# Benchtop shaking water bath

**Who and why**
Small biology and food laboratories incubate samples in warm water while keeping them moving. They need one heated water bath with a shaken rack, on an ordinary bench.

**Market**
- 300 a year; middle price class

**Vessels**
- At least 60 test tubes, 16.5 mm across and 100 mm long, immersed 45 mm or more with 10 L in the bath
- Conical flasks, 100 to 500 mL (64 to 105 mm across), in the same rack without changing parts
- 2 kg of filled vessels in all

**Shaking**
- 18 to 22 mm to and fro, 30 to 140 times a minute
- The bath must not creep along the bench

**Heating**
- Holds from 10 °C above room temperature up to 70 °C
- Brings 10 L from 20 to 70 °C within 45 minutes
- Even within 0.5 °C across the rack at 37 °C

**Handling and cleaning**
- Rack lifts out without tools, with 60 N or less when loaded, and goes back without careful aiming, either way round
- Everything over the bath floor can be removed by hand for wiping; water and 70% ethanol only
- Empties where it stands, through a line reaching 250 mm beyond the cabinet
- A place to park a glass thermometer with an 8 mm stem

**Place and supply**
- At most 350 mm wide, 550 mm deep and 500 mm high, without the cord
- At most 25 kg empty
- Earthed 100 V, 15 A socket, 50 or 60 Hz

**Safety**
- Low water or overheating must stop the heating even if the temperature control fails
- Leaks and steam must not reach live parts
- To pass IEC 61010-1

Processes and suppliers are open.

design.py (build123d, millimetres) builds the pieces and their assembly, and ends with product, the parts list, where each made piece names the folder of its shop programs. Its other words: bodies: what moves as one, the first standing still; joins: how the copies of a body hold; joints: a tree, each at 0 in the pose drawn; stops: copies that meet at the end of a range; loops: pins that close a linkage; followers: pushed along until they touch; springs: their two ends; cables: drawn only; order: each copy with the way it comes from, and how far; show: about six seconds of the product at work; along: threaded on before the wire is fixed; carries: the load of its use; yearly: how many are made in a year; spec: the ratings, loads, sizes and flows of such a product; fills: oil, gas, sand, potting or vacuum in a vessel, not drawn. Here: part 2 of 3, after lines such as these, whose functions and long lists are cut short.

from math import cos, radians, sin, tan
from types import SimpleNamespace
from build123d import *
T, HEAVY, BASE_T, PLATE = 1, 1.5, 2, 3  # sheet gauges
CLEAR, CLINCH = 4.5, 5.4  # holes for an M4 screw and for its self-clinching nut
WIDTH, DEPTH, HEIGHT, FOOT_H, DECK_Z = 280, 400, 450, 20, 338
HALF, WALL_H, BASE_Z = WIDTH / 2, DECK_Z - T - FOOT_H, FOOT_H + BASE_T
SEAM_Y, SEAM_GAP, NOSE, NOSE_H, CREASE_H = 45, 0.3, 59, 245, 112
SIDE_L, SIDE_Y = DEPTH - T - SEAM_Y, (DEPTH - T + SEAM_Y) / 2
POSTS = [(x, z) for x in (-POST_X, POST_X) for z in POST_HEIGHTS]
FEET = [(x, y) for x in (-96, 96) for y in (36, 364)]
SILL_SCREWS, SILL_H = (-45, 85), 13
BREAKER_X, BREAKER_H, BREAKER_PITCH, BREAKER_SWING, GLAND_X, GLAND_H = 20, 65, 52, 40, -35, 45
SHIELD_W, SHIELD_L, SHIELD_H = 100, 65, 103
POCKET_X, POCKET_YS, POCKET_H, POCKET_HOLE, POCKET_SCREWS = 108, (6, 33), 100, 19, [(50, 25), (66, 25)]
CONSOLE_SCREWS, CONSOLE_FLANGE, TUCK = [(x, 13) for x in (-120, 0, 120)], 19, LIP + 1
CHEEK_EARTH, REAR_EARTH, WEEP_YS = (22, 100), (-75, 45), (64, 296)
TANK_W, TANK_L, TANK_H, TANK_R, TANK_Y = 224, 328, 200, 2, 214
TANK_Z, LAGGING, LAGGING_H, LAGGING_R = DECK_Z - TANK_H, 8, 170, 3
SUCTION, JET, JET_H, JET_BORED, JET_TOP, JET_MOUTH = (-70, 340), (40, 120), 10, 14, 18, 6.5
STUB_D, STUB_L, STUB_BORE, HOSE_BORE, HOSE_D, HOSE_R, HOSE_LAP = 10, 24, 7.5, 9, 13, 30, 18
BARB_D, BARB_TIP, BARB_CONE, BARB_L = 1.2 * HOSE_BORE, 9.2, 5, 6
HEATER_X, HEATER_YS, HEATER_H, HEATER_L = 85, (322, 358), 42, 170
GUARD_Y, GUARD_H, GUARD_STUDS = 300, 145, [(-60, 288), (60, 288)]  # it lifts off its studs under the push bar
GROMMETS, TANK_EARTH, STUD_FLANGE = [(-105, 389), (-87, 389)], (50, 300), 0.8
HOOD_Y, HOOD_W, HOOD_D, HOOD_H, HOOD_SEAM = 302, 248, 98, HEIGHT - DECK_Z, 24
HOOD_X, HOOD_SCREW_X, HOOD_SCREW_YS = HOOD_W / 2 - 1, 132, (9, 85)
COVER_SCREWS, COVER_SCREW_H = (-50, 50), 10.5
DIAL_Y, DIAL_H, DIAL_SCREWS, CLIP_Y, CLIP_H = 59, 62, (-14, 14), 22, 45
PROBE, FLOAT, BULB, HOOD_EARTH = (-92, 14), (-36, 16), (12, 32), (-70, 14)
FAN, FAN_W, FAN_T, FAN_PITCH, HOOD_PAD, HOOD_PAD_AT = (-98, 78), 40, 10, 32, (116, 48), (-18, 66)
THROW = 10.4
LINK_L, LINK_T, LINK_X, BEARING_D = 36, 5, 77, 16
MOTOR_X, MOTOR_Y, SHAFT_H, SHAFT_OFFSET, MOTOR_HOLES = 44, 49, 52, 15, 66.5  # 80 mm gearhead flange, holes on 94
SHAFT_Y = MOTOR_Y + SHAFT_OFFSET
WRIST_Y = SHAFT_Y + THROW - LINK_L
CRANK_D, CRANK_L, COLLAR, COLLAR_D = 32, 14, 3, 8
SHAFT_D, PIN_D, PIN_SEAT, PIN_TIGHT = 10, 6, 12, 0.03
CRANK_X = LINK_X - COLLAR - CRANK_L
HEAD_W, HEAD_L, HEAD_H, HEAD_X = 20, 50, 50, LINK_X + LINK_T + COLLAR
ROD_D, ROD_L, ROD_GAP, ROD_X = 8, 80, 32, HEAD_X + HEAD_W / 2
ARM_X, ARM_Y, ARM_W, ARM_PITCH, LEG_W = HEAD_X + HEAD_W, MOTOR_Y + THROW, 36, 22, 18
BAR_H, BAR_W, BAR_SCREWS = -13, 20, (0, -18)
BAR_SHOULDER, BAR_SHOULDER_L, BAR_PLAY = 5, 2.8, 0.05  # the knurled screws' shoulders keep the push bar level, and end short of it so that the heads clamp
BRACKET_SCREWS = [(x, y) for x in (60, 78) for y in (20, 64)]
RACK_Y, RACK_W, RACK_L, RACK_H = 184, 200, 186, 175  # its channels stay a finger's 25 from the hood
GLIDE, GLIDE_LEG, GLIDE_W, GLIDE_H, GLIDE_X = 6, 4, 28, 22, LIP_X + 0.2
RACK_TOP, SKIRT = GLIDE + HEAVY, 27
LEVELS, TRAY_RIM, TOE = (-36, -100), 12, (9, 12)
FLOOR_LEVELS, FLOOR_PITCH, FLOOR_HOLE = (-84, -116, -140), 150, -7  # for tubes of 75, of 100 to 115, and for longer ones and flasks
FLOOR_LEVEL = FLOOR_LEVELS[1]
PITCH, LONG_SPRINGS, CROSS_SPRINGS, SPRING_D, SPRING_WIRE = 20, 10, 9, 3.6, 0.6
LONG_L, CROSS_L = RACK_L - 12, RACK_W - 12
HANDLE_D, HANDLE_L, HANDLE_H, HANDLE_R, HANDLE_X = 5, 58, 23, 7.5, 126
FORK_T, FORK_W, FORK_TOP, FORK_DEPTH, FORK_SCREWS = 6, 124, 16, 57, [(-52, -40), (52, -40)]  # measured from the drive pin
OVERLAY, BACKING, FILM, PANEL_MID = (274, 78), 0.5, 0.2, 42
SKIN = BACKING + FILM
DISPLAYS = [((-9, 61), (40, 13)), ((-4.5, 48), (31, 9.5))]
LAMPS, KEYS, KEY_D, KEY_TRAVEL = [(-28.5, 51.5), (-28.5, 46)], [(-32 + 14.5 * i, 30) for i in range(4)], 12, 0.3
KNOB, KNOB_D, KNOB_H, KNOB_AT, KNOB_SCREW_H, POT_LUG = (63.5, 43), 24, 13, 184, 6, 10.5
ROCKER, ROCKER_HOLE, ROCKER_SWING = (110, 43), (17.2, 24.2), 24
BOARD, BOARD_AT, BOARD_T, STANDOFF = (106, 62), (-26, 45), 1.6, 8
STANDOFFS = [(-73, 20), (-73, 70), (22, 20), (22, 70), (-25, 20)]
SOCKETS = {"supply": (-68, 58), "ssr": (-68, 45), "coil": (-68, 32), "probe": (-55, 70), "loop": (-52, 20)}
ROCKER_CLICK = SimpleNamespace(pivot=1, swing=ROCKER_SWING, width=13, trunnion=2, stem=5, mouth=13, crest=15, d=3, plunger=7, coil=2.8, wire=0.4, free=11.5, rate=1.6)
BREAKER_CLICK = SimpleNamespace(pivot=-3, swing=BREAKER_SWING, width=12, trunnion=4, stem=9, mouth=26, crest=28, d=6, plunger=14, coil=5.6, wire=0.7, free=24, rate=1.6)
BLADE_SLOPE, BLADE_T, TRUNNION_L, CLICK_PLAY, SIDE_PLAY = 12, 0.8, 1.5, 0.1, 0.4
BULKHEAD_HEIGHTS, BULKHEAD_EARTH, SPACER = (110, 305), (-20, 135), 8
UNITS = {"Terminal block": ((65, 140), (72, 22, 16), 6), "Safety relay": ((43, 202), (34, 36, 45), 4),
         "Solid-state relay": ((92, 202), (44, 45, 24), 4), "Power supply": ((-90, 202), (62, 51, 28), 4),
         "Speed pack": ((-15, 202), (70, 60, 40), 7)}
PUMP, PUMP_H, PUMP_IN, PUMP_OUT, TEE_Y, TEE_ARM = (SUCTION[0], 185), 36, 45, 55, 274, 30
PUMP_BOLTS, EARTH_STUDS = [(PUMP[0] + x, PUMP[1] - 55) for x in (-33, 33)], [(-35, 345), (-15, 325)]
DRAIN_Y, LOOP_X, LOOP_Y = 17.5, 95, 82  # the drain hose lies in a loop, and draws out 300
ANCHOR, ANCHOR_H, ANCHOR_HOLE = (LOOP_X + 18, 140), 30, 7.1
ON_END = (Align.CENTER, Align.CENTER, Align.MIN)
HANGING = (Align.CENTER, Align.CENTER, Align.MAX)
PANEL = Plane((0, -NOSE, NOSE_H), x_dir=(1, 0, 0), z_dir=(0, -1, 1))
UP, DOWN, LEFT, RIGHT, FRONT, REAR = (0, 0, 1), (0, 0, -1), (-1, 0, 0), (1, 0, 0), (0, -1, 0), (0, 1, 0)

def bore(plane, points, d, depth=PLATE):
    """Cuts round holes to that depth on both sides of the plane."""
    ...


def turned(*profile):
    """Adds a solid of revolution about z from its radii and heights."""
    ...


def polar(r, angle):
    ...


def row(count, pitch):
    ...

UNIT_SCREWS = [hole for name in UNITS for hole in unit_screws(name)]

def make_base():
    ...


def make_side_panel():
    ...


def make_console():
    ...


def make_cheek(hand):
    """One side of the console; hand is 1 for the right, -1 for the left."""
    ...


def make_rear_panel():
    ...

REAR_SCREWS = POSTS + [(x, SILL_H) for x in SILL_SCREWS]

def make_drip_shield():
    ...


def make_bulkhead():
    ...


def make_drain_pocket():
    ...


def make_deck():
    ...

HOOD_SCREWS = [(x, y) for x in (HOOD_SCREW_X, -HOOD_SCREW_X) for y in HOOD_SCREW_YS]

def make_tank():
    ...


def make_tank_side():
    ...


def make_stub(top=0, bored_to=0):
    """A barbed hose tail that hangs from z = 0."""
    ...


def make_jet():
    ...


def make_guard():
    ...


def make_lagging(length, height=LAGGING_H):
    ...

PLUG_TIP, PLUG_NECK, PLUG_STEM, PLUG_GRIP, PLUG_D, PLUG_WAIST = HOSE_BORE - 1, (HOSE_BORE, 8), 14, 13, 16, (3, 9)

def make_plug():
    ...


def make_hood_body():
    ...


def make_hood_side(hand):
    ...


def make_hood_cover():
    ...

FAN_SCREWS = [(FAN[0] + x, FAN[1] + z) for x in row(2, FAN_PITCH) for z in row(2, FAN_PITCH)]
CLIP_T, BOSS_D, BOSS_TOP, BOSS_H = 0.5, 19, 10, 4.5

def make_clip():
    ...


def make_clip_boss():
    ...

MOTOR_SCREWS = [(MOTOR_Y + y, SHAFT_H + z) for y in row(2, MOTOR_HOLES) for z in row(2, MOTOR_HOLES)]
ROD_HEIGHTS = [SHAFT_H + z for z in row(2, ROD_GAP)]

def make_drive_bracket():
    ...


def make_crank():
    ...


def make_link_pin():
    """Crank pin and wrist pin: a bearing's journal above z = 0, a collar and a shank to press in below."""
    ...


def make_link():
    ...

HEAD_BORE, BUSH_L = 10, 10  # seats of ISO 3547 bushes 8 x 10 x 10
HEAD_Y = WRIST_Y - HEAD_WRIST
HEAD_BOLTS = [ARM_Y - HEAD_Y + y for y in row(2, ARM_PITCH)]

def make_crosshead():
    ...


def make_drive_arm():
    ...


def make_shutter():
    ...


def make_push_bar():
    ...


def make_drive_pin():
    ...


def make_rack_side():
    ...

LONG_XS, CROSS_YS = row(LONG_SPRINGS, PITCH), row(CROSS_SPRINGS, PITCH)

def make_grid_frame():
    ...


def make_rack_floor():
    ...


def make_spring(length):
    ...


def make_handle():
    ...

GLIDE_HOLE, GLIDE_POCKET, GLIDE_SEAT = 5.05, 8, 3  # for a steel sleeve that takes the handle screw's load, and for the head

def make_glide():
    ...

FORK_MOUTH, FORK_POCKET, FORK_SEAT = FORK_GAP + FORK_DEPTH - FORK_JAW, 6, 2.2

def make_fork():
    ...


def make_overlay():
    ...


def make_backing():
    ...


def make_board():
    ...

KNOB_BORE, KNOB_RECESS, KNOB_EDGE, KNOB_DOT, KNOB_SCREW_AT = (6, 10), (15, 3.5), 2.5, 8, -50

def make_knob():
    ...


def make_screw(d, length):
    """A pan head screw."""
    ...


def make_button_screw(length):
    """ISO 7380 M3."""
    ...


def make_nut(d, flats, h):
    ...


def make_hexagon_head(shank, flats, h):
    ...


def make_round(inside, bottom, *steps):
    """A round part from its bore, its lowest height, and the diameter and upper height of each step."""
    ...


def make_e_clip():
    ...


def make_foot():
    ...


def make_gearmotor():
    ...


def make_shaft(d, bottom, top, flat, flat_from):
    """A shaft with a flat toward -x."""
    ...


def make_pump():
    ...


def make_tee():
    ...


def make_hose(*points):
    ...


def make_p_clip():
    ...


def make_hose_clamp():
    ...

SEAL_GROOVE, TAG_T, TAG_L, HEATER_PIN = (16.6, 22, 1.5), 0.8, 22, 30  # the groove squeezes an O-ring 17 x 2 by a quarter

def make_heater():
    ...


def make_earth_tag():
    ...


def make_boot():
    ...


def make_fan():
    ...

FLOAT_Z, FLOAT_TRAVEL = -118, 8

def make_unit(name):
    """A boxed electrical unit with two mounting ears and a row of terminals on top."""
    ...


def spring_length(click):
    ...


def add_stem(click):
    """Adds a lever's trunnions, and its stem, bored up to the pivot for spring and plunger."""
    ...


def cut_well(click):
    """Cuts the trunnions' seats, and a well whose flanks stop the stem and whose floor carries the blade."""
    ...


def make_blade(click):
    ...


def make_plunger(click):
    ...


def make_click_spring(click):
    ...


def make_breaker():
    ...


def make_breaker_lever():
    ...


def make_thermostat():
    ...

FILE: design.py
def make_bezel():
    with BuildPart() as bezel:
        with BuildSketch() as outline:
            with BuildLine():
                arc = CenterArc((0, 0), 30, 142, 256)
                Polyline(arc @ 1, (7.5, 44), (-7.5, 44), arc @ 0)
            make_face()
            fillet(outline.vertices().group_by(Axis.Y)[-1], 3)
        extrude(amount=8)
        chamfer(bezel.edges().group_by(Axis.Z)[-1], 1.5)
        bore(Plane.XY.offset(8), [(0, 0)], 51.5, 7)
        bore(Plane.XY, [(0, 0)], 8)
        bore(Plane.XY, [(0, y) for y in DIAL_SCREWS], CLEAR)
        bore(Plane.XY.offset(8), [(-4.7, 39), (0, 39), (4.7, 39), (-2.4, 34.5), (2.4, 34.5)], 2)
        bore(Plane.XY.offset(8), [(0, 29.5)], 2.8, 0.8)
    return bezel.part


DIAL_TOP = 27


def make_dial():
    with BuildPart() as dial:
        turned((0, DIAL_TOP - 0.5), (9.5, DIAL_TOP - 0.5), (9.5, DIAL_TOP), (12.5, DIAL_TOP), (14, 14), (25, 7.5), (25, 5), (0, 5))
        add(make_shaft(5.96, 0, 14, 1.48, 4), mode=Mode.SUBTRACT)
        with Locations(*[Rot(Z=68 + 11 * i) * Pos(22.5, 0, 9) * Rot(Y=30) for i in range(19)]):
            Box(3, 0.8, 1, mode=Mode.SUBTRACT)
        with Locations(Rot(Z=-22) * Pos(20.5, 0, 10.2) * Rot(Y=30)):  # the off mark
            Box(7, 1, 1, mode=Mode.SUBTRACT)
        with PolarLocations(16.5, 8), Locations((0, 0, DIAL_TOP)):
            Cylinder(4, 11, align=HANGING, mode=Mode.SUBTRACT)
    return dial.part


def make_display(w, h):
    bar, height = h * 0.36, STANDOFF
    with BuildPart() as display:
        Box(w, h, height, align=ON_END)
        with BuildSketch(Plane.XY.offset(height)), GridLocations(w / 4, 0, 4, 1):
            with GridLocations(0, bar, 1, 3):
                Rectangle(bar - 0.6, 0.7)
            with GridLocations(bar + 0.5, bar, 2, 2):
                Rectangle(0.7, bar - 0.6)
        extrude(amount=-0.2, mode=Mode.SUBTRACT)
    return display.part


def make_potentiometer():
    with BuildPart() as body:
        add(make_round(6.1, -11, (24, 0), (8, 6)))
        with Locations((-POT_LUG, 0)):
            Cylinder(1.25, 0.9, align=ON_END)
    return body.part


def make_key_switch():
    with BuildPart() as switch:
        Box(6, 6, 4, align=ON_END)
        bore(Plane.XY.offset(4), [(0, 0)], 3.6, 3)
    return switch.part


def make_rocker_frame():
    w, h = ROCKER_HOLE
    with BuildPart() as frame:
        Box(21, 28, 3, align=ON_END)
        chamfer(frame.edges().group_by(Axis.Z)[-1], 0.6)
        Box(w - 0.2, h - 0.2, 18, align=HANGING)
        with BuildSketch(Plane.YZ):  # snap barbs
            Polygon((-h / 2 - 0.5, -SKIN - T), (1 - h / 2, -9), (h / 2 - 1, -9), (h / 2 + 0.5, -SKIN - T), align=None)
        extrude(amount=4, both=True)
        Box(ROCKER_CLICK.width + SIDE_PLAY, 20, 16, mode=Mode.SUBTRACT)
        cut_well(ROCKER_CLICK)
    return frame.part


def make_rocker():
    with BuildPart() as rocker:
        with BuildSketch(Plane.YZ):
            with BuildLine():
                ThreePointArc((-8.5, 4.5), (0, 3.1), (8.5, 4.5))
                ThreePointArc((-8.5, 4.5), (0, -6.5), (8.5, 4.5))
            make_face()
        extrude(amount=ROCKER_CLICK.width / 2, both=True)
        add_stem(ROCKER_CLICK)
    return rocker.part


def make_mains_plug():
    with BuildPart() as plug:  # NEMA 5-15
        Box(26, 36, 22, align=ON_END)
        with Locations((-6.35, 26, 14), (6.35, 26, 14)):
            Box(1.5, 16, 6.3)
        with Locations((0, 27, 4)):
            Cylinder(2.4, 18, rotation=(90, 0, 0))
    return plug.part


def at(point, way=UP):
    """The place whose z axis points that way."""
    return Plane(point, z_dir=way).location


FLOOR, BATH, HOOD, RACK = Pos(Z=FOOT_H), Pos(Z=TANK_Z), Pos(0, HOOD_Y, DECK_Z), Pos(0, RACK_Y, DECK_Z)
FACE = FLOOR * PANEL.location
BACK = FLOOR * Pos(Y=DEPTH)
HALF_TURNS, SIDEWAYS = (Rot(), Rot(Z=180)), Plane.YZ.location
DIAL = HOOD * Plane((-HOOD_X, DIAL_Y, DIAL_H), x_dir=FRONT, z_dir=LEFT).location
BREAKER = BACK * Plane((BREAKER_X, -T, BREAKER_H), x_dir=LEFT, z_dir=REAR).location
LEVER_PIVOT, ROCKER_PIVOT = BREAKER * Pos(Z=BREAKER_CLICK.pivot), FACE * Pos(*ROCKER, SKIN + ROCKER_CLICK.pivot)
LEVER_PLACE, ROCKER_PLACE = LEVER_PIVOT * Rot(X=BREAKER_SWING / 2), ROCKER_PIVOT * Rot(X=ROCKER_SWING / 2)
LEVER_PLUNGER, ROCKER_PLUNGER = LEVER_PLACE * Pos(Z=-spring_length(BREAKER_CLICK)), ROCKER_PLACE * Pos(Z=-spring_length(ROCKER_CLICK))
KNOB_PLACE = FACE * Pos(*KNOB) * Rot(Z=KNOB_AT)
BULKHEAD = FLOOR * Pos(Y=SEAM_Y - SPACER - PLATE) * Rot(X=90)
PUMP_Z, PLUG_X = BASE_Z + PUMP_H, HALF - 16
TEE = Pos(PUMP[0], TEE_Y, PUMP_Z)
TAILS = [Pos(*origin) * at(Vector(way) * reach, way) for origin, way, reach in (  # the tip of each hose tail, in the order of the flow, then the drain's
    ((*SUCTION, TANK_Z), DOWN, STUB_L), (TEE.position, REAR, TEE_ARM), (TEE.position, FRONT, TEE_ARM), ((*PUMP, PUMP_Z), REAR, PUMP_IN),
    ((*PUMP, PUMP_Z), RIGHT, PUMP_OUT), ((*JET, TANK_Z), DOWN, STUB_L), (TEE.position, RIGHT, TEE_ARM))]
HOSE_ENDS = [tuple((tail * Pos(Z=-HOSE_LAP)).position) for tail in TAILS]
DRAIN_RUN = [(LOOP_X, TEE_Y), (LOOP_X, LOOP_Y), (-LOOP_X, LOOP_Y), (-LOOP_X, DRAIN_Y), (PLUG_X, DRAIN_Y)]
CORD_END = (GLAND_X - 20, DEPTH + 90, 0)
EARTHS = [*[(FLOOR * Pos(*place), BASE_T) for place in EARTH_STUDS], (HOOD * Pos(*HOOD_EARTH), HEAVY), (FLOOR * Pos(-HALF, *CHEEK_EARTH) * Rot(Y=90), T),
          (BACK * Pos(REAR_EARTH[0], 0, REAR_EARTH[1]) * Rot(X=90), T), (BULKHEAD * Pos(*BULKHEAD_EARTH, -PLATE), PLATE),
          (BATH * Pos(*TANK_EARTH, -T) * Rot(X=180), STUD_FLANGE)]  # each stud, and the height of its lug


def on_hood(x, y, z):
    return HOOD * Pos(x, y, z) * SIDEWAYS


if __name__ == "__main__":
    m3x6, m4x6, m4x8, m4x12, m4x16, m5x12 = (make_screw(*size) for size in ((3, 6), (4, 6), (4, 8), (4, 12), (4, 16), (5, 12)))
    bolt_8, bolt_10 = (make_hexagon_head(make_round(0, -length, (4, 0)), 7, 2.8) for length in (8, 10))
    clinch_nut, m4_nut, m8_nut = make_round(4, -0.9, (CLINCH, 0), (7.9, 2)), make_nut(4, 7, 3.2), make_nut(8, 13, 4)
    stud, weld_stud, link_pin = make_round(0, 0, (4, 12)), make_round(0, 0, (5.5, STUD_FLANGE), (4, 12)), make_link_pin()
    side, tank_side, fork, foot, clamp = make_side_panel(), make_tank_side(), make_fork(), make_foot(), make_hose_clamp()
    side_lagging, end_lagging = make_lagging(TANK_L), make_lagging(TANK_W)
    rack_side, frame, handle, glide = make_rack_side(), make_grid_frame(), make_handle(), make_glide()
    long_spring, cross_spring = make_spring(LONG_L), make_spring(CROSS_L)
    inner_ring, outer_ring = make_round(5, 0, (8.5, 5)), make_round(8.6, 0, (BEARING_D, 5))
    key_switch, key = make_key_switch(), make_round(0, 1 + KEY_TRAVEL, (3.5, 6), (KEY_D, STANDOFF + BACKING))
    link_eyes = [on_hood(LINK_X, y, SHAFT_H) for y in (SHAFT_Y + THROW, WRIST_Y)]
    rods, bush = [(ROD_X, z) for z in ROD_HEIGHTS], make_round(ROD_D + 0.06, 0, (HEAD_BORE + 0.05, BUSH_L))
    handle_feet = [RACK * at((x, y, GLIDE_SEAT), DOWN) for x in (HANDLE_X, -HANDLE_X) for y in row(2, HANDLE_L)]
    floor_fixings = [RACK * turn * at((RACK_W / 2, y, FLOOR_LEVEL + FLOOR_HOLE), RIGHT) for turn in HALF_TURNS for y in row(2, FLOOR_PITCH)]
    forks = [RACK * turn * Pos(RACK_W / 2 + HEAVY, 0, BAR_H) * SIDEWAYS for turn in HALF_TURNS]
    bushings = [BATH * Pos(HEATER_X, y) for y in HEATER_YS]
    assembly = Compound(children=[
        FLOOR * make_base(),  # Base
        *[Pos(0, SIDE_Y, FOOT_H) * turn * Pos(X=HALF) * side for turn in HALF_TURNS],  # Side panel
        *[HOOD * at((x, y, -2 * T), DOWN) * clinch_nut for x, y in HOOD_SCREWS],  # Deck nut
        *[BACK * at((x, -2 * T, z), FRONT) * clinch_nut for x, z in POSTS],  # Rear nut
        *[BACK * at((x, -T - BASE_T, SILL_H), FRONT) * clinch_nut for x in SILL_SCREWS],  # Sill nut
        *[FLOOR * at(place, DOWN) * clinch_nut for place in PUMP_BOLTS],  # Pump nut
        *[place * stud for place, _ in EARTHS[:-1]],  # Earth stud
        *[place * Pos(Z=t) * make_round(4.3, 0, (9, 2)) for place, t in EARTHS],  # Earth lug
        *[place * Pos(Z=t + 2) * m4_nut for place, t in EARTHS],  # Earth nut
        *[FLOOR * Pos(*place) * foot for place in FEET],  # Foot
        *[FLOOR * at((*place, -8), DOWN) * m4x12 for place in FEET],  # Foot screw
        *[FLOOR * Pos(*place, BASE_T) * clinch_nut for place in FEET],  # Foot nut
        BULKHEAD * make_bulkhead(),  # Bulkhead
        *[FLOOR * at((x, SEAM_Y + T, z), REAR) * clinch_nut for x, z in POSTS],  # Bulkhead nut
        *[BULKHEAD * Pos(*place, -PLATE) * make_round(4.3, -SPACER, (8, 0)) for place in POSTS],  # Spacer
        *[BULKHEAD * Pos(*place) * m4x16 for place in POSTS],  # Bulkhead screw
        BULKHEAD * Pos(*UNITS["Terminal block"][0]) * make_unit("Terminal block"),  # Terminal block
        BULKHEAD * Pos(*UNITS["Safety relay"][0]) * make_unit("Safety relay"),  # Safety relay
        BULKHEAD * Pos(*UNITS["Solid-state relay"][0]) * make_unit("Solid-state relay"),  # Solid-state relay
        BULKHEAD * Pos(*UNITS["Power supply"][0]) * make_unit("Power supply"),  # Power supply
        BULKHEAD * Pos(*UNITS["Speed pack"][0]) * make_unit("Speed pack"),  # Speed pack
        *[BULKHEAD * at((*place, -PLATE), DOWN) * clinch_nut for place in UNIT_SCREWS],  # Unit nut
        *[BULKHEAD * Pos(*place, PLATE) * m4x8 for place in UNIT_SCREWS],  # Unit screw
        Pos(*PUMP, PUMP_Z) * make_pump(),  # Pump
        *[Pos(*place, BASE_Z + PLATE) * bolt_8 for place in PUMP_BOLTS],  # Pump bolt
        FLOOR * make_console(),  # Console
        FLOOR * Pos(X=HALF) * make_cheek(1),  # Right cheek
        FLOOR * Pos(X=-HALF) * make_cheek(-1),  # Left cheek
        *[FLOOR * Pos(*place, BASE_T) * clinch_nut for place in CONSOLE_SCREWS],  # Console nut
        *[FLOOR * at((*place, -T), DOWN) * m4x6 for place in CONSOLE_SCREWS],  # Console screw
        Pos(Z=BASE_Z) * make_drain_pocket(),  # Drain pocket
        *[Pos(*place, BASE_Z + T) * clinch_nut for place in POCKET_SCREWS],  # Pocket nut
        *[FLOOR * at(place, DOWN) * m4x6 for place in POCKET_SCREWS],  # Pocket screw
        at((POCKET_X, DRAIN_Y, PUMP_Z), RIGHT) * make_round(HOSE_D + 1, -3, (POCKET_HOLE + 1, -T), (POCKET_HOLE, 0), (POCKET_HOLE + 3, 2)),  # Hose grommet
        FACE * make_backing(),  # Overlay backing
        FACE * Pos(Z=BACKING) * make_overlay(),  # Overlay
        *[FACE * at(place, DOWN) * make_round(3, 0, (4.2, STANDOFF)) for place in STANDOFFS],  # Standoff
        FACE * Pos(Z=-STANDOFF - BOARD_T) * make_board(),  # Board
        *[FACE * at((*place, -STANDOFF - BOARD_T), DOWN) * m3x6 for place in STANDOFFS],  # Board screw
        FACE * Pos(*DISPLAYS[0][0], -STANDOFF) * make_display(*DISPLAYS[0][1]),  # Bath display
        FACE * Pos(*DISPLAYS[1][0], -STANDOFF) * make_display(*DISPLAYS[1][1]),  # Set display
        *[FACE * Pos(*place, -STANDOFF) * make_round(0, 0, (3.8, 5), (3, STANDOFF)) for place in LAMPS],  # Lamp
        *[FACE * Pos(*place, -STANDOFF) * key_switch for place in KEYS],  # Key switch
        *[FACE * Pos(*place, -STANDOFF) * key for place in KEYS],  # Key
        FACE * Pos(*KNOB, -T) * make_potentiometer(),  # Potentiometer
        KNOB_PLACE * Rot(Z=KNOB_SCREW_AT + 180) * make_shaft(6, -10, 11, 2, 5.2),  # Potentiometer shaft
        FACE * Pos(*KNOB) * make_nut(8, 11, 2),  # Potentiometer nut
        KNOB_PLACE * Pos(Z=2) * make_knob(),  # Knob
        KNOB_PLACE * at((*polar(10, KNOB_SCREW_AT), 2 + KNOB_SCREW_H), polar(1, KNOB_SCREW_AT)) * make_round(0, -8, (3, 0)),  # Knob screw
        FACE * Pos(*ROCKER, SKIN) * make_rocker_frame(),  # Rocker switch
        ROCKER_PLACE * make_rocker(),  # Rocker
        ROCKER_PLUNGER * make_click_spring(ROCKER_CLICK),  # Rocker spring
        ROCKER_PLUNGER * make_plunger(ROCKER_CLICK),  # Rocker plunger
        ROCKER_PIVOT * make_blade(ROCKER_CLICK),  # Rocker contact
        Pos(Z=DECK_Z) * make_deck(),  # Deck
        BATH * make_tank(),  # Tank
        *[BATH * Pos(0, TANK_Y, -T) * turn * Pos(X=TANK_W / 2) * tank_side for turn in HALF_TURNS],  # Tank side
        BATH * Pos(*SUCTION) * make_stub(),  # Stub
        BATH * Pos(*JET) * make_jet(),  # Jet
        *[place * weld_stud for place in [BATH * Pos(*p) for p in GUARD_STUDS] + [EARTHS[-1][0]]],  # Weld stud
        BATH * Pos(Y=GUARD_Y) * make_guard(),  # Guard
        *[BATH * Pos(*place, HEAVY) * make_round(4, 0, (8, 5.2), (16, 9.2)) for place in GUARD_STUDS],  # Guard nut
        BATH * Pos(X=HEATER_X) * make_heater(),  # Heater
        *[place * Pos(Z=SEAL_GROOVE[2] / 2) * Torus(9.5, 1) for place in bushings],  # Heater seal
        *[place * Pos(Z=-T - TAG_T) * make_earth_tag() for place in bushings],  # Heater tag
        *[place * at((0, 0, -T - TAG_T), DOWN) * make_nut(14, 21, 7) for place in bushings],  # Heater nut
        *[place * make_boot() for place in bushings],  # Heater boot
        *[BATH * Pos(Y=TANK_Y) * turn * Pos(TANK_W / 2 + T, 0, TANK_H / 2 - 5) * SIDEWAYS * side_lagging for turn in HALF_TURNS],  # Side lagging
        *[BATH * Pos(Y=TANK_Y) * turn * Pos(0, -TANK_L / 2 - T, TANK_H / 2 - 5) * Rot(X=90) * end_lagging for turn in HALF_TURNS],  # End lagging
        *[Pos(*place, DECK_Z) * make_round(8, -3, (16, -T), (12, 0), (16, 2)) for place in GROMMETS],  # Grommet
        make_hose(HOSE_ENDS[0], (*SUCTION, PUMP_Z), HOSE_ENDS[1]),  # Suction hose
        TEE * make_tee(),  # Tee
        make_hose(HOSE_ENDS[2], HOSE_ENDS[3]),  # Inlet hose
        make_hose(HOSE_ENDS[4], (JET[0], PUMP[1], PUMP_Z), (*JET, PUMP_Z), HOSE_ENDS[5]),  # Jet hose
        make_hose(HOSE_ENDS[6], *[(x, y, PUMP_Z) for x, y in DRAIN_RUN]),  # Drain hose
        *[tail * Pos(Z=-BARB_L - 5) * clamp for tail in TAILS],  # Hose clamp
        FLOOR * Pos(*ANCHOR) * make_round(4, 0, (ANCHOR_HOLE, ANCHOR_H)),  # Anchor post
        Pos(LOOP_X, ANCHOR[1], PUMP_Z) * make_p_clip(),  # Anchor clip
        FLOOR * Pos(*ANCHOR, ANCHOR_H + 2) * bolt_8,  # Anchor bolt
        at((PLUG_X, DRAIN_Y, PUMP_Z), RIGHT) * make_plug(),  # Drain plug
        BACK * make_rear_panel(),  # Rear panel
        BACK * Pos(0, -T, SHIELD_H) * make_drip_shield(),  # Drip shield
        *[BACK * at((x, 0, z), REAR) * m4x6 for x, z in REAR_SCREWS],  # Rear screw
        BREAKER * make_breaker(),  # Breaker
        LEVER_PLACE * make_breaker_lever(),  # Breaker lever
        LEVER_PLUNGER * make_click_spring(BREAKER_CLICK),  # Breaker spring
        LEVER_PLUNGER * make_plunger(BREAKER_CLICK),  # Breaker plunger
        LEVER_PIVOT * make_blade(BREAKER_CLICK),  # Breaker contact
        *[BREAKER * Pos(0, y, T) * m4x8 for y in row(2, BREAKER_PITCH)],  # Breaker screw
        BACK * at((GLAND_X, 0, GLAND_H), REAR) * make_round(9, -8, (16, 0), (21.9, 3.5), (15.2, 5.5), (21.2, 25)),  # Gland
        BACK * at((GLAND_X, -T, GLAND_H), FRONT) * make_nut(16, 22, 5),  # Gland nut
        Pos(*CORD_END) * make_mains_plug(),  # Mains plug
        HOOD * make_hood_body(),  # Hood body
        HOOD * Pos(X=HOOD_X) * make_hood_side(1),  # Right hood side
        HOOD * Pos(X=-HOOD_X) * make_hood_side(-1),  # Left hood side
        HOOD * make_hood_cover(),  # Hood cover
        *[HOOD * Pos(*place, T) * m4x6 for place in HOOD_SCREWS],  # Hood screw
        *[HOOD * at((x, HOOD_D - T - HEAVY, COVER_SCREW_H), FRONT) * clinch_nut for x in COVER_SCREWS],  # Cover nut
        *[HOOD * at((x, HOOD_D, COVER_SCREW_H), REAR) * m4x6 for x in COVER_SCREWS],  # Cover screw
        HOOD * Pos(*PROBE) * make_round(0, -140, (4, -4), (13, 0), (8, 9)),  # Probe
        HOOD * Pos(*BULB, HEAVY) * make_hexagon_head(make_round(0, -146, (6, -66), (3, -9), (8, 0)), 12, 4),  # Bulb
        HOOD * Pos(*FLOAT) * make_round(0, FLOAT_Z - 2, (14, FLOAT_Z), (8, FLOAT_Z + 24 + FLOAT_TRAVEL), (16, 0), (8, 9)),  # Float switch
        HOOD * Pos(*FLOAT, FLOAT_Z) * make_round(8.6, 0, (25, 24)),  # Float
        *[HOOD * Pos(*place, HEAVY) * m8_nut for place in (PROBE, FLOAT)],  # Sensor nut
        HOOD * at(BULB, DOWN) * m8_nut,  # Sensor nut
        HOOD * Pos(*HOOD_PAD_AT, HEAVY) * make_lagging(*HOOD_PAD),  # Hood lagging
        HOOD * at((FAN[0], HOOD_D - T, FAN[1]), FRONT) * make_fan(),  # Fan
        *[HOOD * at((x, HOOD_D, z), REAR) * make_screw(4.2, 9.5) for x, z in FAN_SCREWS],  # Fan screw
        DIAL * Pos(Z=-T) * make_thermostat(),  # Thermostat
        DIAL * make_shaft(6, -9, 14, 1.5, 4),  # Thermostat shaft
        DIAL * make_bezel(),  # Bezel
        *[DIAL * Pos(0, y, 1) * m4x8 for y in DIAL_SCREWS],  # Bezel screw
        DIAL * make_dial(),  # Dial
        DIAL * Pos(Z=DIAL_TOP - 0.5) * make_round(0, 0, (19, 0.5)),  # Dial cap
        HOOD * Pos(-HOOD_X, CLIP_Y, CLIP_H) * make_clip(),  # Clip
        HOOD * at((-HOOD_X - CLIP_T, CLIP_Y, CLIP_H), LEFT) * make_clip_boss(),  # Clip boss
        HOOD * at((T - HOOD_X, CLIP_Y, CLIP_H), RIGHT) * m4x6,  # Clip screw
        HOOD * make_drive_bracket(),  # Drive bracket
        *[HOOD * Pos(*place, HEAVY + PLATE) * clinch_nut for place in BRACKET_SCREWS],  # Bracket nut
        *[HOOD * at(place, DOWN) * m4x8 for place in BRACKET_SCREWS],  # Bracket screw
        on_hood(MOTOR_X, MOTOR_Y, SHAFT_H) * make_gearmotor(),  # Gearmotor
        on_hood(MOTOR_X, SHAFT_Y, SHAFT_H) * make_shaft(SHAFT_D, -14, 32, 4.2, 10),  # Motor shaft
        *[on_hood(MOTOR_X + PLATE, y, z) * m5x12 for y, z in MOTOR_SCREWS],  # Motor screw
        on_hood(CRANK_X, SHAFT_Y, SHAFT_H) * make_crank(),  # Crank
        HOOD * at((CRANK_X + CRANK_L / 2, SHAFT_Y - 14.2, SHAFT_H), FRONT) * make_round(0, -10, (5, 0)),  # Crank screw
        link_eyes[0] * link_pin,  # Crank pin
        link_eyes[1] * at((0, 0, LINK_T), DOWN) * link_pin,  # Wrist pin
        on_hood(LINK_X, WRIST_Y + LINK_L / 2, SHAFT_H) * make_link(),  # Link
        *[eye * inner_ring for eye in link_eyes],  # Inner ring
        *[eye * outer_ring for eye in link_eyes],  # Outer ring
        *[eye * Pos(Z=z) * make_e_clip() for eye, z in zip(link_eyes, (LINK_T + 0.05, -0.75))],  # Pin clip
        HOOD * Pos(ROD_X, HEAD_Y, SHAFT_H) * make_crosshead(),  # Crosshead
        *[HOOD * at((x, HEAD_Y + y, z), REAR) * bush for y in (0, HEAD_L - BUSH_L) for x, z in rods],  # Bush
        *[HOOD * at((x, MOTOR_Y - ROD_L / 2, z), REAR) * make_round(4, 0, (ROD_D, ROD_L)) for x, z in rods],  # Guide rod
        *[HOOD * at((x, MOTOR_Y + s * (ROD_L / 2 + PLATE), z), (0, s, 0)) * m4x12 for s in (-1, 1) for x, z in rods],  # Rod screw
        on_hood(ARM_X, ARM_Y, 0) * make_drive_arm(),  # Drive arm
        *[on_hood(ARM_X + PLATE, HEAD_Y + y, SHAFT_H) * bolt_10 for y in HEAD_BOLTS],  # Arm bolt
        HOOD * Pos(ARM_X, ARM_Y, HEAVY) * make_shutter(),  # Shutter
        on_hood(ARM_X + PLATE, ARM_Y, BAR_H) * make_push_bar(),  # Push bar
        *[HOOD * at((ARM_X, ARM_Y, BAR_H + z), LEFT) * make_round(0, -2 * PLATE, (4, -BAR_SHOULDER_L), (BAR_SHOULDER, 0), (8, 3), (14, 9)) for z in BAR_SCREWS],  # Bar screw
        RACK * at((ARM_X + 2 * PLATE, 0, BAR_H), LEFT) * make_drive_pin(),  # Drive pin
        *[RACK * turn * rack_side for turn in HALF_TURNS],  # Rack side
        *[RACK * Pos(Z=z) * frame for z in LEVELS],  # Grid frame
        RACK * Pos(Z=FLOOR_LEVEL) * make_rack_floor(),  # Rack floor
        *[place * at((0, 0, -T), DOWN) * make_round(3, -0.9, (4.2, 0), (6.3, 1.5)) for place in floor_fixings],  # Floor nut
        *[place * Pos(Z=HEAVY) * make_button_screw(6) for place in floor_fixings],  # Floor screw
        *[place * fork for place in forks],  # Fork
        *[place * Pos(*hole, FORK_T - FORK_SEAT) * make_button_screw(6) for place in forks for hole in FORK_SCREWS],  # Fork screw
        *[RACK * at((x, -LONG_L / 2, z + SPRING_D / 2), REAR) * long_spring for z in LEVELS for x in LONG_XS],  # Long spring
        *[RACK * at((-CROSS_L / 2, y, z - T - SPRING_D / 2), RIGHT) * cross_spring for z in LEVELS for y in CROSS_YS],  # Cross spring
        *[RACK * turn * Pos(X=GLIDE_X) * glide for turn in HALF_TURNS],  # Glide
        *[RACK * turn * Pos(HANDLE_X, 0, RACK_TOP) * handle for turn in HALF_TURNS],  # Handle
        *[place * make_round(3.2, GLIDE_SEAT - GLIDE, (5, 0)) for place in handle_feet],  # Glide sleeve
        *[place * make_round(3.2, 0, (7, 0.5)) for place in handle_feet],  # Glide washer
        *[place * Pos(Z=0.5) * make_button_screw(10) for place in handle_feet],  # Handle screw
    ])


# ---------------------------------------------------------------- wiring
def spot(place, x=0, y=0, z=0):
    """A point given in that place's frame."""
    return [round(v, 2) for v in (place * Pos(x, y, z)).position]


INWARD = (0, -0.707, 0.707)  # onto the back of the control panel
OUTWARD = (0, 0.707, -0.707)
LOOM_Y, LANE_Z = -28, TANK_Z - 24  # mains wires cross in front of the units, and run to the rear under the tank

SIGNAL_Y, SIGNAL_Z = -19, 262  # low-voltage wires keep apart from them, and cross above the units


def wire(finish, d, start, *rest):
    """A wire from the end of one route, along the others, to the end of the last; it rounds each corner."""
    corners = [Vector(point) for route in (start, *rest[:-1], rest[-1][::-1]) for point in route]
    stops = []
    for a, b in zip(corners, corners[1:]):
        way, r = (b - a).normalized(), min(5, (b - a).length / 3)
        stops += [(a + way * r * (a is not corners[0]), way), (b - way * r * (b is not corners[-1]), way)]
    return {"d": d, "finish": finish if finish == "copper" else f"{finish} plastic",
            "through": [["frame", [round(v, 2) for v in point], [round(v, 3) for v in way]] for point, way in stops]}


def post(name, i):
    (x, z), (length, _, h), count = UNITS[name]
    x, y, z = spot(BULKHEAD, x + row(count, length / count)[i], z, h + 4)
    return [(x, y, z), (x, 2 if name == "Terminal block" else LOOM_Y, z)]


def signal(name, i):
    x, y, z = post(name, i)[0]
    return [(x, y, z), (x, SIGNAL_Y, z), (x, SIGNAL_Y, SIGNAL_Z)]


def panel(x, v, depth, y=SIGNAL_Y, z=SIGNAL_Z):
    """From the back of the control panel down to where the wires cross."""
    return [spot(FACE, x, v, -depth), spot(FACE, x, v, -depth - 8), (x, y, z)]


def socket(name, pin):
    return panel(SOCKETS[name][0] + 2.5 * pin, SOCKETS[name][1], STANDOFF + BOARD_T)


def lane(x, y, z=LANE_Z):
    """Down the console, under the bulkhead and back to y; the dip keeps drops from running to the terminals."""
    return [(x, -2, 165), (x, 10, z), (x, y, z)]


def riser(grommet, dx=0, dy=0):
    """Up behind the tank and through a grommet into the hood."""
    x, y = GROMMETS[grommet][0] + dx, GROMMETS[grommet][1] + dy
    return [(x, y + 4, LANE_Z + dy), (x, y + 4, DECK_Z - 18), (x, y, DECK_Z - 8), (x, y, DECK_Z + 12 + dy)]


def to_hood(grommet, dx, dy=0):
    return lane(GROMMETS[grommet][0] + dx, TANK_Y, LANE_Z + dy) + riser(grommet, dx, dy)


def breaker_post(x, y):
    return [spot(BREAKER, x, y, -45), spot(BREAKER, x, y, -60)]


def lug(i):
    place, t = EARTHS[i]
    return [spot(place, 4.5, 0, t + 1), spot(place, 12, 0, t + 1), spot(place, 15, 0, t + 16)]


def in_hood(*points):
    return [spot(HOOD, *point) for point in points]


CORD_IN = [spot(BACK, GLAND_X, -8, GLAND_H), spot(BACK, GLAND_X, -40, GLAND_H)]
LIVE, NEUTRAL = [post("Terminal block", i) for i in range(3)], [post("Terminal block", i) for i in range(3, 6)]
HEATER_POSTS = [[(HEATER_X, y, TANK_Z - HEATER_PIN), (HEATER_X, y, TANK_Z - 55)] for y in HEATER_YS]
HEATER_TAGS = [[spot(BATH, HEATER_X - TAG_L + x, y, z) for x, z in ((0, -T - TAG_T), (-6, -12))] for y in HEATER_YS]
PUMP_POSTS = [[(PUMP[0] + x, PUMP_BOLTS[0][1], PUMP_Z + 25)] for x in (-4, 4)]
ROCKER_POSTS = [panel(ROCKER[0] + x, ROCKER[1], 18 - SKIN, LOOM_Y, 215) for x in (-3, 3)]
THERMOSTAT_POSTS = [[spot(DIAL, x, -16, -T - depth) for depth in (24, 31)] for x in (-8, 8)]
FLOAT_TOP, PROBE_TOP = (in_hood((*place, 9), (*place, 20)) for place in (FLOAT, PROBE))
TO_LANE, UNDER_THERMOSTAT, CORES = [(-72, SIGNAL_Y, 205)], in_hood((-98, 30, 20)), [polar(2.7, 45 * i) for i in range(8)]
CABLES = [
    {"d": 9, "finish": "black rubber", "through": [["frame", [CORD_END[0], CORD_END[1] - 18, 11], list(FRONT)],
                                                   ["frame", spot(BACK, GLAND_X, 25, GLAND_H), list(FRONT)], ["frame", CORD_IN[0], list(FRONT)]]},
    wire("black", 3, CORD_IN, breaker_post(8, -26)),  # the cord's cores
    wire("white", 3, CORD_IN, breaker_post(-8, -26)),
    wire("green", 3, CORD_IN, lug(0)),
    wire("black", 3, LIVE[0], lane(BREAKER_X - 8, TANK_Y), breaker_post(8, 26)),
    wire("white", 3, NEUTRAL[0], lane(BREAKER_X + 8, TANK_Y), breaker_post(-8, 26)),
    wire("black", 3, LIVE[2], post("Safety relay", 0)),  # heater circuit
    wire("black", 3, post("Safety relay", 1), post("Solid-state relay", 0)),
    wire("black", 3, post("Solid-state relay", 1), lane(HEATER_X, 270), HEATER_POSTS[0]),
    wire("white", 3, NEUTRAL[2], lane(HEATER_X + 12, 270), [(HEATER_X + 12, 335, TANK_Z - 55)], HEATER_POSTS[1]),
    wire("black", 2, post("Safety relay", 1), lane(*PUMP_POSTS[0][0][:2]), PUMP_POSTS[0]),  # the pump stops at low water too
    wire("white", 2, NEUTRAL[0], lane(*PUMP_POSTS[1][0][:2]), PUMP_POSTS[1]),
    wire("black", 2, LIVE[1], [(0, LOOM_Y, 205)], post("Power supply", 0)),  # 5 V supply
    wire("white", 2, NEUTRAL[1], [(0, LOOM_Y, 209)], post("Power supply", 1)),
    *[wire(colour, 1.5, signal("Power supply", 2 + pin), socket("supply", pin)) for pin, colour in enumerate(("red", "blue"))],
    *[wire(colour, 1.2, signal("Power supply", 2 + pin)[:2], to_hood(0, *CORES[6 + pin]), in_hood(*[(FAN[0] + 3 * pin, HOOD_D - 6, z) for z in (FAN[1] - FAN_W / 2, 30)]))
      for pin, colour in enumerate(("red", "blue"))],  # fan
    *[wire("orange", 1.5, signal("Solid-state relay", 2 + pin), socket("ssr", pin)) for pin in (0, 1)],
    *[wire("yellow", 1.5, signal("Safety relay", 2 + pin), socket("coil", pin)) for pin in (0, 1)],
    wire("black", 2, LIVE[1], ROCKER_POSTS[0]),  # shaker
    wire("black", 2, post("Speed pack", 6), ROCKER_POSTS[1]),
    wire("white", 2, NEUTRAL[1], post("Speed pack", 5)),
    *[wire("grey", 1.5, post("Speed pack", 2 + i), panel(KNOB[0] + x, KNOB[1] - 8, T + 11, LOOM_Y, 230)) for i, x in enumerate(row(3, 5))],
    *[wire("grey", 3.5, post("Speed pack", i), to_hood(1, shift), in_hood(*[(MOTOR_X - x, MOTOR_Y + 8 * shift, SHAFT_H) for x in (127, 135)]))
      for i, shift in enumerate((2, -2))],  # three motor leads in one sleeve, two tachometer leads in the other; each sleeve on one terminal
    *[wire("white", 1.2, socket("probe", pin), TO_LANE, to_hood(0, *CORES[pin]), UNDER_THERMOSTAT, PROBE_TOP) for pin in range(4)],
    # Float and thermostat lie in series with the relay's coil; the controller can sense a trip and keep the relay off
    wire("violet", 1.2, socket("loop", 0), TO_LANE, to_hood(0, *CORES[4]), UNDER_THERMOSTAT, FLOAT_TOP),
    wire("violet", 1.2, FLOAT_TOP, in_hood((-88, 16, 24)), THERMOSTAT_POSTS[1]),
    wire("violet", 1.2, socket("loop", 1), TO_LANE, to_hood(0, *CORES[5]), THERMOSTAT_POSTS[0]),
    wire("green", 2, lug(1), [(-45, 380, 100)], riser(0), UNDER_THERMOSTAT, lug(2)),
    wire("green", 2, lug(1), [(0, 310, 100), (0, 20, 100)], lug(3)),
    wire("green", 2, lug(1), lug(4)),
    wire("green", 2, lug(1), [(-4, 310, 100), (-4, 18, 100)], lug(5)),
    *[wire("green", 2, lug(1), [(50, 320, 70)], end) for end in (lug(6), *HEATER_TAGS)],
    wire("copper", 1.2, [spot(DIAL, 10, -21, -15)], in_hood((-108, 49, 14), (-85, BULB[1], 10)), in_hood((*BULB, HEAVY + 4), (*BULB, 10))),  # the thermostat's capillary
]


# ---------------------------------------------------------------- product
SS, STEEL, POM, PET = "stainless steel 304", "steel DC01", "acetal (POM)", "polyester film"
HARD = "stainless steel 17-4PH"  # clinches into 304


def n(name, *numbers):
    """The copies from the first number to the last; one number counts from 1."""
    first, last = numbers if len(numbers) == 2 else (1, *numbers)
    return [f"{name}-{i}" for i in range(first, last + 1)]


def made(folder, material, finish, **more):
    return {"folder": folder, "material": material, "finish": finish, **more}


def bought(name, finish, material, grams, *threads, **more):
    """A unit that is sold as such; a thread is (male, d, pitch, from, to)."""
    listed = [dict(zip(("male", "d", "pitch", "from", "to"), thread)) for thread in threads]
    return {"bought": name, "finish": finish, "material": material, "grams": grams, **({"threads": listed} if listed else {}), **more}


def along_z(male, d, pitch, start, end, x=0, y=0):
    return male, d, pitch, [x, y, start], [x, y, end]


def standard(name, *pieces, material=SS):
    return {piece: {"bought": name, "material": material, "finish": SS} for piece in pieces}


def put(copies, way=UP, travel=40, **more):
    return {"put": [copies] if isinstance(copies, str) else copies, "from": list(way), "travel": travel, **more}


def move(copies, *path):
    return {"put": [copies] if isinstance(copies, str) else copies, "path": [list(leg) for leg in path]}


def join(kind, to, *copies):
    return [[copy, to, kind] for copy in copies]


def hinge(name, on, place, axis, **more):
    return {"name": name, "type": "hinge", "on": on, "moves": name, "at": place, "axis": list(axis), **more}


def slide(name, on, place, axis, span, **more):
    return {**hinge(name, on, place, axis, **more), "type": "slide", "range": span}


RED, BRIGHT, ZINC, BLACK = "#b5182a paint", "polished stainless steel", "zinc steel", "black plastic"
MOTOR = "speed-control induction gearmotor 100 V 25 W with tachometer and thermal protector, 7.5:1, 12 to 185 rpm at 50 Hz, 1.2 N m"
POT, THERMOSTAT = "potentiometer 20 k, 6 mm shaft, M8x0.75 bush", "capillary overheat thermostat 30 to 120 C"
ROCKER_COIL, BREAKER_COIL = (f"coil {click.rate} N/mm, wire {click.wire}, free length {click.free}" for click in (ROCKER_CLICK, BREAKER_CLICK))
ROCKER_SWITCH, KEY_SWITCH = f"snap-in rocker switch 250 V 10 A, 4.5 N ({ROCKER_COIL})", "sealed tactile switch 6 x 6 with 12 mm cap, 2.6 N"
CIRCUIT_BREAKER, FLOAT_SWITCH = f"two-pole earth leakage and overcurrent circuit breaker 100 V 15 A 30 mA, 13 N ({BREAKER_COIL})", "reed float switch 50 V 0.5 A, M8x1"
SPRING_ENDS = [[(x, y, z + SPRING_D / 2) for y in row(2, LONG_L)] for z in LEVELS for x in LONG_XS]
SPRING_ENDS += [[(x, y, z - T - SPRING_D / 2) for x in row(2, CROSS_L)] for z in LEVELS for y in CROSS_YS]
LONG, CROSS = n("Long spring", 2 * LONG_SPRINGS), n("Cross spring", 2 * CROSS_SPRINGS)
WRIST = spot(HOOD, LINK_X + LINK_T / 2, WRIST_Y, SHAFT_H)
RACK_NEWTONS, LIFT, PLUG_OUT, LITRES = 25, 185, 35, 10


def act(name, joint, grip, place, by, *curve, hold="Base-1", source="worked"):
    """A move of the hand from the first point of its curve to the last."""
    return {"act": name, "joint": joint, "from": curve[0][0], "to": curve[-1][0], "grip": grip, "at": place, "hold": hold, "by": by,
            "curve": [list(point) for point in curve], "source": source}


PLUG_HEAD, PLUG_FIT = [PLUG_X + PLUG_GRIP - 2, DRAIN_Y, PUMP_Z], [["Drain plug-1", "Drain hose-1"]]
HANDLE_TOP, USUAL = spot(RACK, HANDLE_X, 0, RACK_TOP + HANDLE_H), "usual for the bought unit"
ACTS = [
    act("push the drain plug in", "plug", "Drain plug-1", PLUG_HEAD, PLUG_FIT, (PLUG_OUT, 0), (PLUG_STEM - 2, 0), (9, 37), (1, 30), (0, 40), hold="Drain hose-1"),
    {"act": "push a tube between the springs", "mate": "test tube 16.5", "at": spot(RACK, 0, PITCH / 2, LEVELS[0]), "hold": "Rack side-1",
     "by": ["four grid springs at each level rub on the tube"], "curve": [[0, 0], [5, 0.3], [10, 0.05], [64, 0.05], [69, 0.3], [74, 0.1], [LEVELS[0] - FLOOR_LEVEL - 0.5, 0.1], [LEVELS[0] - FLOOR_LEVEL, 3]], "source": "worked"},
    act("lower the rack onto the drive pin", "rack", "Handle-1", HANDLE_TOP, [], (LIFT, -20), (1, -20), (0, 0)),
    act("switch the breaker on", "breaker", "Breaker lever-1", spot(LEVER_PLACE, z=18), ["Breaker spring-1", ["Breaker plunger-1", "Breaker contact-1"]],
        (0, 12.7), (5, 12.3), (10, 11.1), (18, 8.4), (20, 2.7), (22, -2.8), (39.5, -7.5), (BREAKER_SWING, 8)),
    act("set the overheat dial", "dial", "Dial-1", spot(DIAL, z=20), ["screw and grease of the bought thermostat"], (0, 35), (5, 30), (120, 30), source=USUAL),
    act("key press", "key 4", "Key-4", spot(FACE, *KEYS[3], BACKING), ["dome of the bought switch", "the overlay's film over the key"],
        (0, 0), (0.15, 3.2), (0.22, 2.5), (KEY_TRAVEL, 5), source=USUAL),
    act("switch the shaker on", "rocker", "Rocker-1", spot(ROCKER_PLACE, 0, 7, 4), ["Rocker spring-1", ["Rocker plunger-1", "Rocker contact-1"]],
        (0, 4.4), (5, 4.1), (10, 3.5), (12, 1.1), (14, -1.2), (23.5, -2.3), (ROCKER_SWING, 3)),
    act("turn the speed knob", "knob", "Knob-1", spot(KNOB_PLACE, z=9), ["wiper and grease of the bought potentiometer"], (0, 20), (5, 15), (200, 15), source=USUAL),
    act("lift", "rack", "Handle-1", HANDLE_TOP, [], (0, 0), (1, 20), (LIFT, 20)),
    act("pull the drain plug", "plug", "Drain plug-1", PLUG_HEAD, PLUG_FIT, (0, 32), (1, 30), (9, 30), (PLUG_STEM - 2, 0), (PLUG_OUT, 0), hold="Drain hose-1"),
]

product = {
    "name": "Shaking water bath",
    "yearly": 300,
    "pieces": {
        "Base": made("base", STEEL, RED),
        "Side panel": made("side_panel", STEEL, RED),
        "Console": made("console", STEEL, RED),
        "Right cheek": made("right_cheek", STEEL, RED),
        "Left cheek": made("left_cheek", STEEL, RED),
        "Rear panel": made("rear_panel", STEEL, RED),
        "Drip shield": made("drip_shield", STEEL, RED),
        "Bulkhead": made("bulkhead", "aluminium 5052-H32", "black anodised aluminium"),
        "Drain pocket": made("drain_pocket", STEEL, "black paint"),
        "Deck": made("deck", SS, BRIGHT),
        "Tank": made("tank", SS, SS),
        "Tank side": made("tank_side", SS, SS),
        "Stub": made("stub", SS, SS),
        "Jet": made("jet", SS, SS),
        "Guard": made("guard", SS, SS),
        "Side lagging": made("side_lagging", "felt", "light grey felt"),
        "End lagging": made("end_lagging", "felt", "light grey felt"),
        "Hood lagging": made("hood_lagging", "felt", "light grey felt"),
        "Drain plug": made("drain_plug", POM, BLACK),
        "Hood body": made("hood_body", SS, BRIGHT),
        "Right hood side": made("right_hood_side", SS, BRIGHT),
        "Left hood side": made("left_hood_side", SS, BRIGHT),
        "Hood cover": made("hood_cover", SS, BRIGHT),
        "Clip": made("clip", SS, SS),
        "Clip boss": made("clip_boss", SS, SS),
        "Drive bracket": made("drive_bracket", STEEL, ZINC),
        "Crank": made("crank", "free-cutting steel 11SMnPb30", ZINC),
        "Crank pin": made("link_pin", "stainless steel 303", SS),
        "Wrist pin": made("link_pin", "stainless steel 303", SS),
        "Link": made("link", "mild steel S235", ZINC),
        "Crosshead": made("crosshead", "aluminium 6061-T6", "aluminium"),
        "Drive arm": made("drive_arm", SS, SS),
        "Shutter": made("shutter", POM, BLACK),
        "Push bar": made("push_bar", SS, SS),
        "Drive pin": made("drive_pin", SS, SS),
        "Rack side": made("rack_side", SS, BRIGHT),
        "Grid frame": made("grid_frame", SS, SS),
        "Rack floor": made("rack_floor", SS, SS),
        "Fork": made("fork", POM, BLACK),
        "Long spring": made("long_spring", SS, SS),
        "Cross spring": made("cross_spring", SS, SS),
        "Handle": made("handle", SS, BRIGHT),
        "Glide": made("glide", POM, BLACK),
        "Overlay": made("overlay", PET, "clear"),
        "Overlay backing": made("overlay_backing", PET, "#121316 plastic"),
        "Board": made("board", "FR4", "green plastic"),
        "Knob": made("knob", "ABS", "#9aa0ab plastic"),
        # The screws of the drive and of the rack, but for the push bar's, go in with thread-locking compound, which is not drawn
        **standard("ISO7045 M3x6", "Board screw"),
        **standard("ISO7045 M4x6", "Pocket screw", "Cover screw", "Clip screw", "Console screw", "Rear screw", "Hood screw"),
        **standard("ISO7045 M4x8", "Unit screw", "Breaker screw", "Bezel screw", "Bracket screw"),
        **standard("ISO7045 M4x12", "Rod screw", "Foot screw"),
        **standard("ISO7045 M4x16", "Bulkhead screw"),
        **standard("ISO4017 M4x8", "Pump bolt", "Anchor bolt"),
        **standard("ISO4017 M4x10", "Arm bolt"),
        **standard("TAPPING 4.2x9.5", "Fan screw"),
        **standard("ISO7380 M3x6", "Floor screw", "Fork screw"),
        **standard("ISO7045 M5x12", "Motor screw"),
        **standard("ISO7380 M3x10", "Handle screw"),
        **standard("ISO7089 M3", "Glide washer"),
        **standard("ISO4026 M3x8", "Knob screw"),
        **standard("ISO4026 M5x10", "Crank screw"),
        **standard("ISO4032 M4", "Earth nut"),
        **standard("ISO4035 M8x1", "Sensor nut"),
        **standard("ISO4035 M14x1.5", "Heater nut"),
        **standard("DIN466 M4", "Guard nut"),
        **standard("DIN6799 4", "Pin clip"),
        **standard("CLINCH M4", "Deck nut", "Rear nut", "Sill nut", "Unit nut", "Foot nut", "Console nut", "Pocket nut", "Bracket nut", "Pump nut", "Bulkhead nut"),
        **standard("CLINCH M3", "Floor nut", material=HARD),
        **standard("CLINCH M4", "Cover nut", material=HARD),
        **standard("STUD M4x12", "Earth stud", material=HARD),
        **standard("STANDOFF M3x8", "Standoff"),
        **standard("STANDOFF M4x30", "Anchor post"),
        **standard("BEARING 625", "Inner ring", "Outer ring", material="stainless steel 440C"),  # sealed, 2RS, with C3 clearance
        "Heater seal": {"bought": "ORING 17x2", "material": "rubber EPDM", "finish": "black rubber"},
        "Gland": {"bought": "GLAND M16", "finish": BLACK},
        "Gland nut": bought("gland lock nut M16x1.5", BLACK, "PA6", 2, along_z(False, 16, 1.5, 0, 5)),
        "Weld stud": bought("capacitor-discharge weld stud M4x12, A2", SS, SS, 1, along_z(True, 4, 0.7, 1, 12)),
        "Earth lug": bought("ring terminal M4 with toothed washer", "tin", "copper", 1),
        "Heater tag": bought("toothed lock washer M14 with earth tag", SS, SS, 2),
        "Heater boot": bought("silicone terminal boot for a 9 mm sheath", "white rubber", "silicone", 1),
        "Spacer": bought("stainless spacer 4.3 x 8 x 8", SS, SS, 2),
        "Bar screw": bought("knurled screw M4 with shoulder 5 x 2.8, turned to order", SS, SS, 9, along_z(True, 4, 0.7, -BAR_SHOULDER_L, -2 * PLATE)),
        "Foot": bought("rubber foot 40 x 20 with steel washer", "black rubber", "rubber", 30),
        "Grommet": bought("grommet 8 x 12", "black rubber", "rubber EPDM", 1),
        "Hose grommet": bought("nylon snap bushing 14 x 19", BLACK, "PA6", 1),
        "Suction hose": bought("silicone hose 9 x 13, 115 long", "white rubber", "silicone", 9),
        "Inlet hose": bought("silicone hose 9 x 13, 50 long", "white rubber", "silicone", 4),
        "Jet hose": bought("silicone hose 9 x 13, 185 long", "white rubber", "silicone", 15),
        "Drain hose": bought("silicone hose 9 x 13, 785 long", "black rubber", "silicone", 63),
        "Tee": bought("barbed hose tee 10, for hot water", "white plastic", "PP", 4),
        "Anchor clip": bought("nylon P-clip 12", BLACK, "PA6", 1),
        "Hose clamp": bought("spring band hose clamp 13", SS, "stainless spring steel 301", 2, flexible=True),
        "Bush": bought("PTFE-lined bronze plain bush ISO 3547, 8 x 10 x 10", "bronze", "phosphor bronze", 2),
        "Glide sleeve": bought("stainless spacer 3.2 x 5 x 3", SS, SS, 0.3),
        "Guide rod": bought("ground stainless shaft 8 g6 x 80, tapped M4", SS, "stainless steel 420", 28, along_z(False, 4, 0.7, 0, 14), along_z(False, 4, 0.7, ROD_L - 14, ROD_L)),
        "Gearmotor": bought(MOTOR, "light grey paint", "aluminium A380", 2300,
                            *[along_z(False, 5, 0.8, 0, -12, y - MOTOR_Y, z - SHAFT_H) for y, z in MOTOR_SCREWS]),
        "Motor shaft": bought(MOTOR, "steel", "steel C45", 30),
        "Pump": bought("magnet-drive pump 100 V 6 W, 8 L/min, thermally protected", BLACK, "PP", 900),
        "Heater": bought("tubular immersion heater 100 V 1200 W, nickel-plated copper sheath, M14x1.5 bushings", "nickel", "copper", 260,
                         *[along_z(True, 14, 1.5, 0, -16, 0, y) for y in HEATER_YS]),
        "Fan": bought("axial fan 40 x 10, 5 V 0.7 W, 10 m3/h", BLACK, "PBT-GF30 V0", 15),
        "Probe": bought("four-wire Pt100 temperature sensor 4 x 140, M8x1", SS, SS, 20, along_z(True, 8, 1, 0, 9)),
        "Bulb": bought("sensing bulb of the overheat thermostat, M8x1 gland", SS, SS, 20, along_z(True, 8, 1, 0, -9)),
        "Float switch": bought(FLOAT_SWITCH, SS, SS, 45, along_z(True, 8, 1, 0, 9)),
        "Float": bought(FLOAT_SWITCH, SS, SS, 7),
        "Thermostat": bought(THERMOSTAT, ZINC, STEEL, 80, *[along_z(False, 4, 0.7, 0, -8, 0, y) for y in DIAL_SCREWS]),
        "Thermostat shaft": bought(THERMOSTAT, "brass", "brass C360", 6),
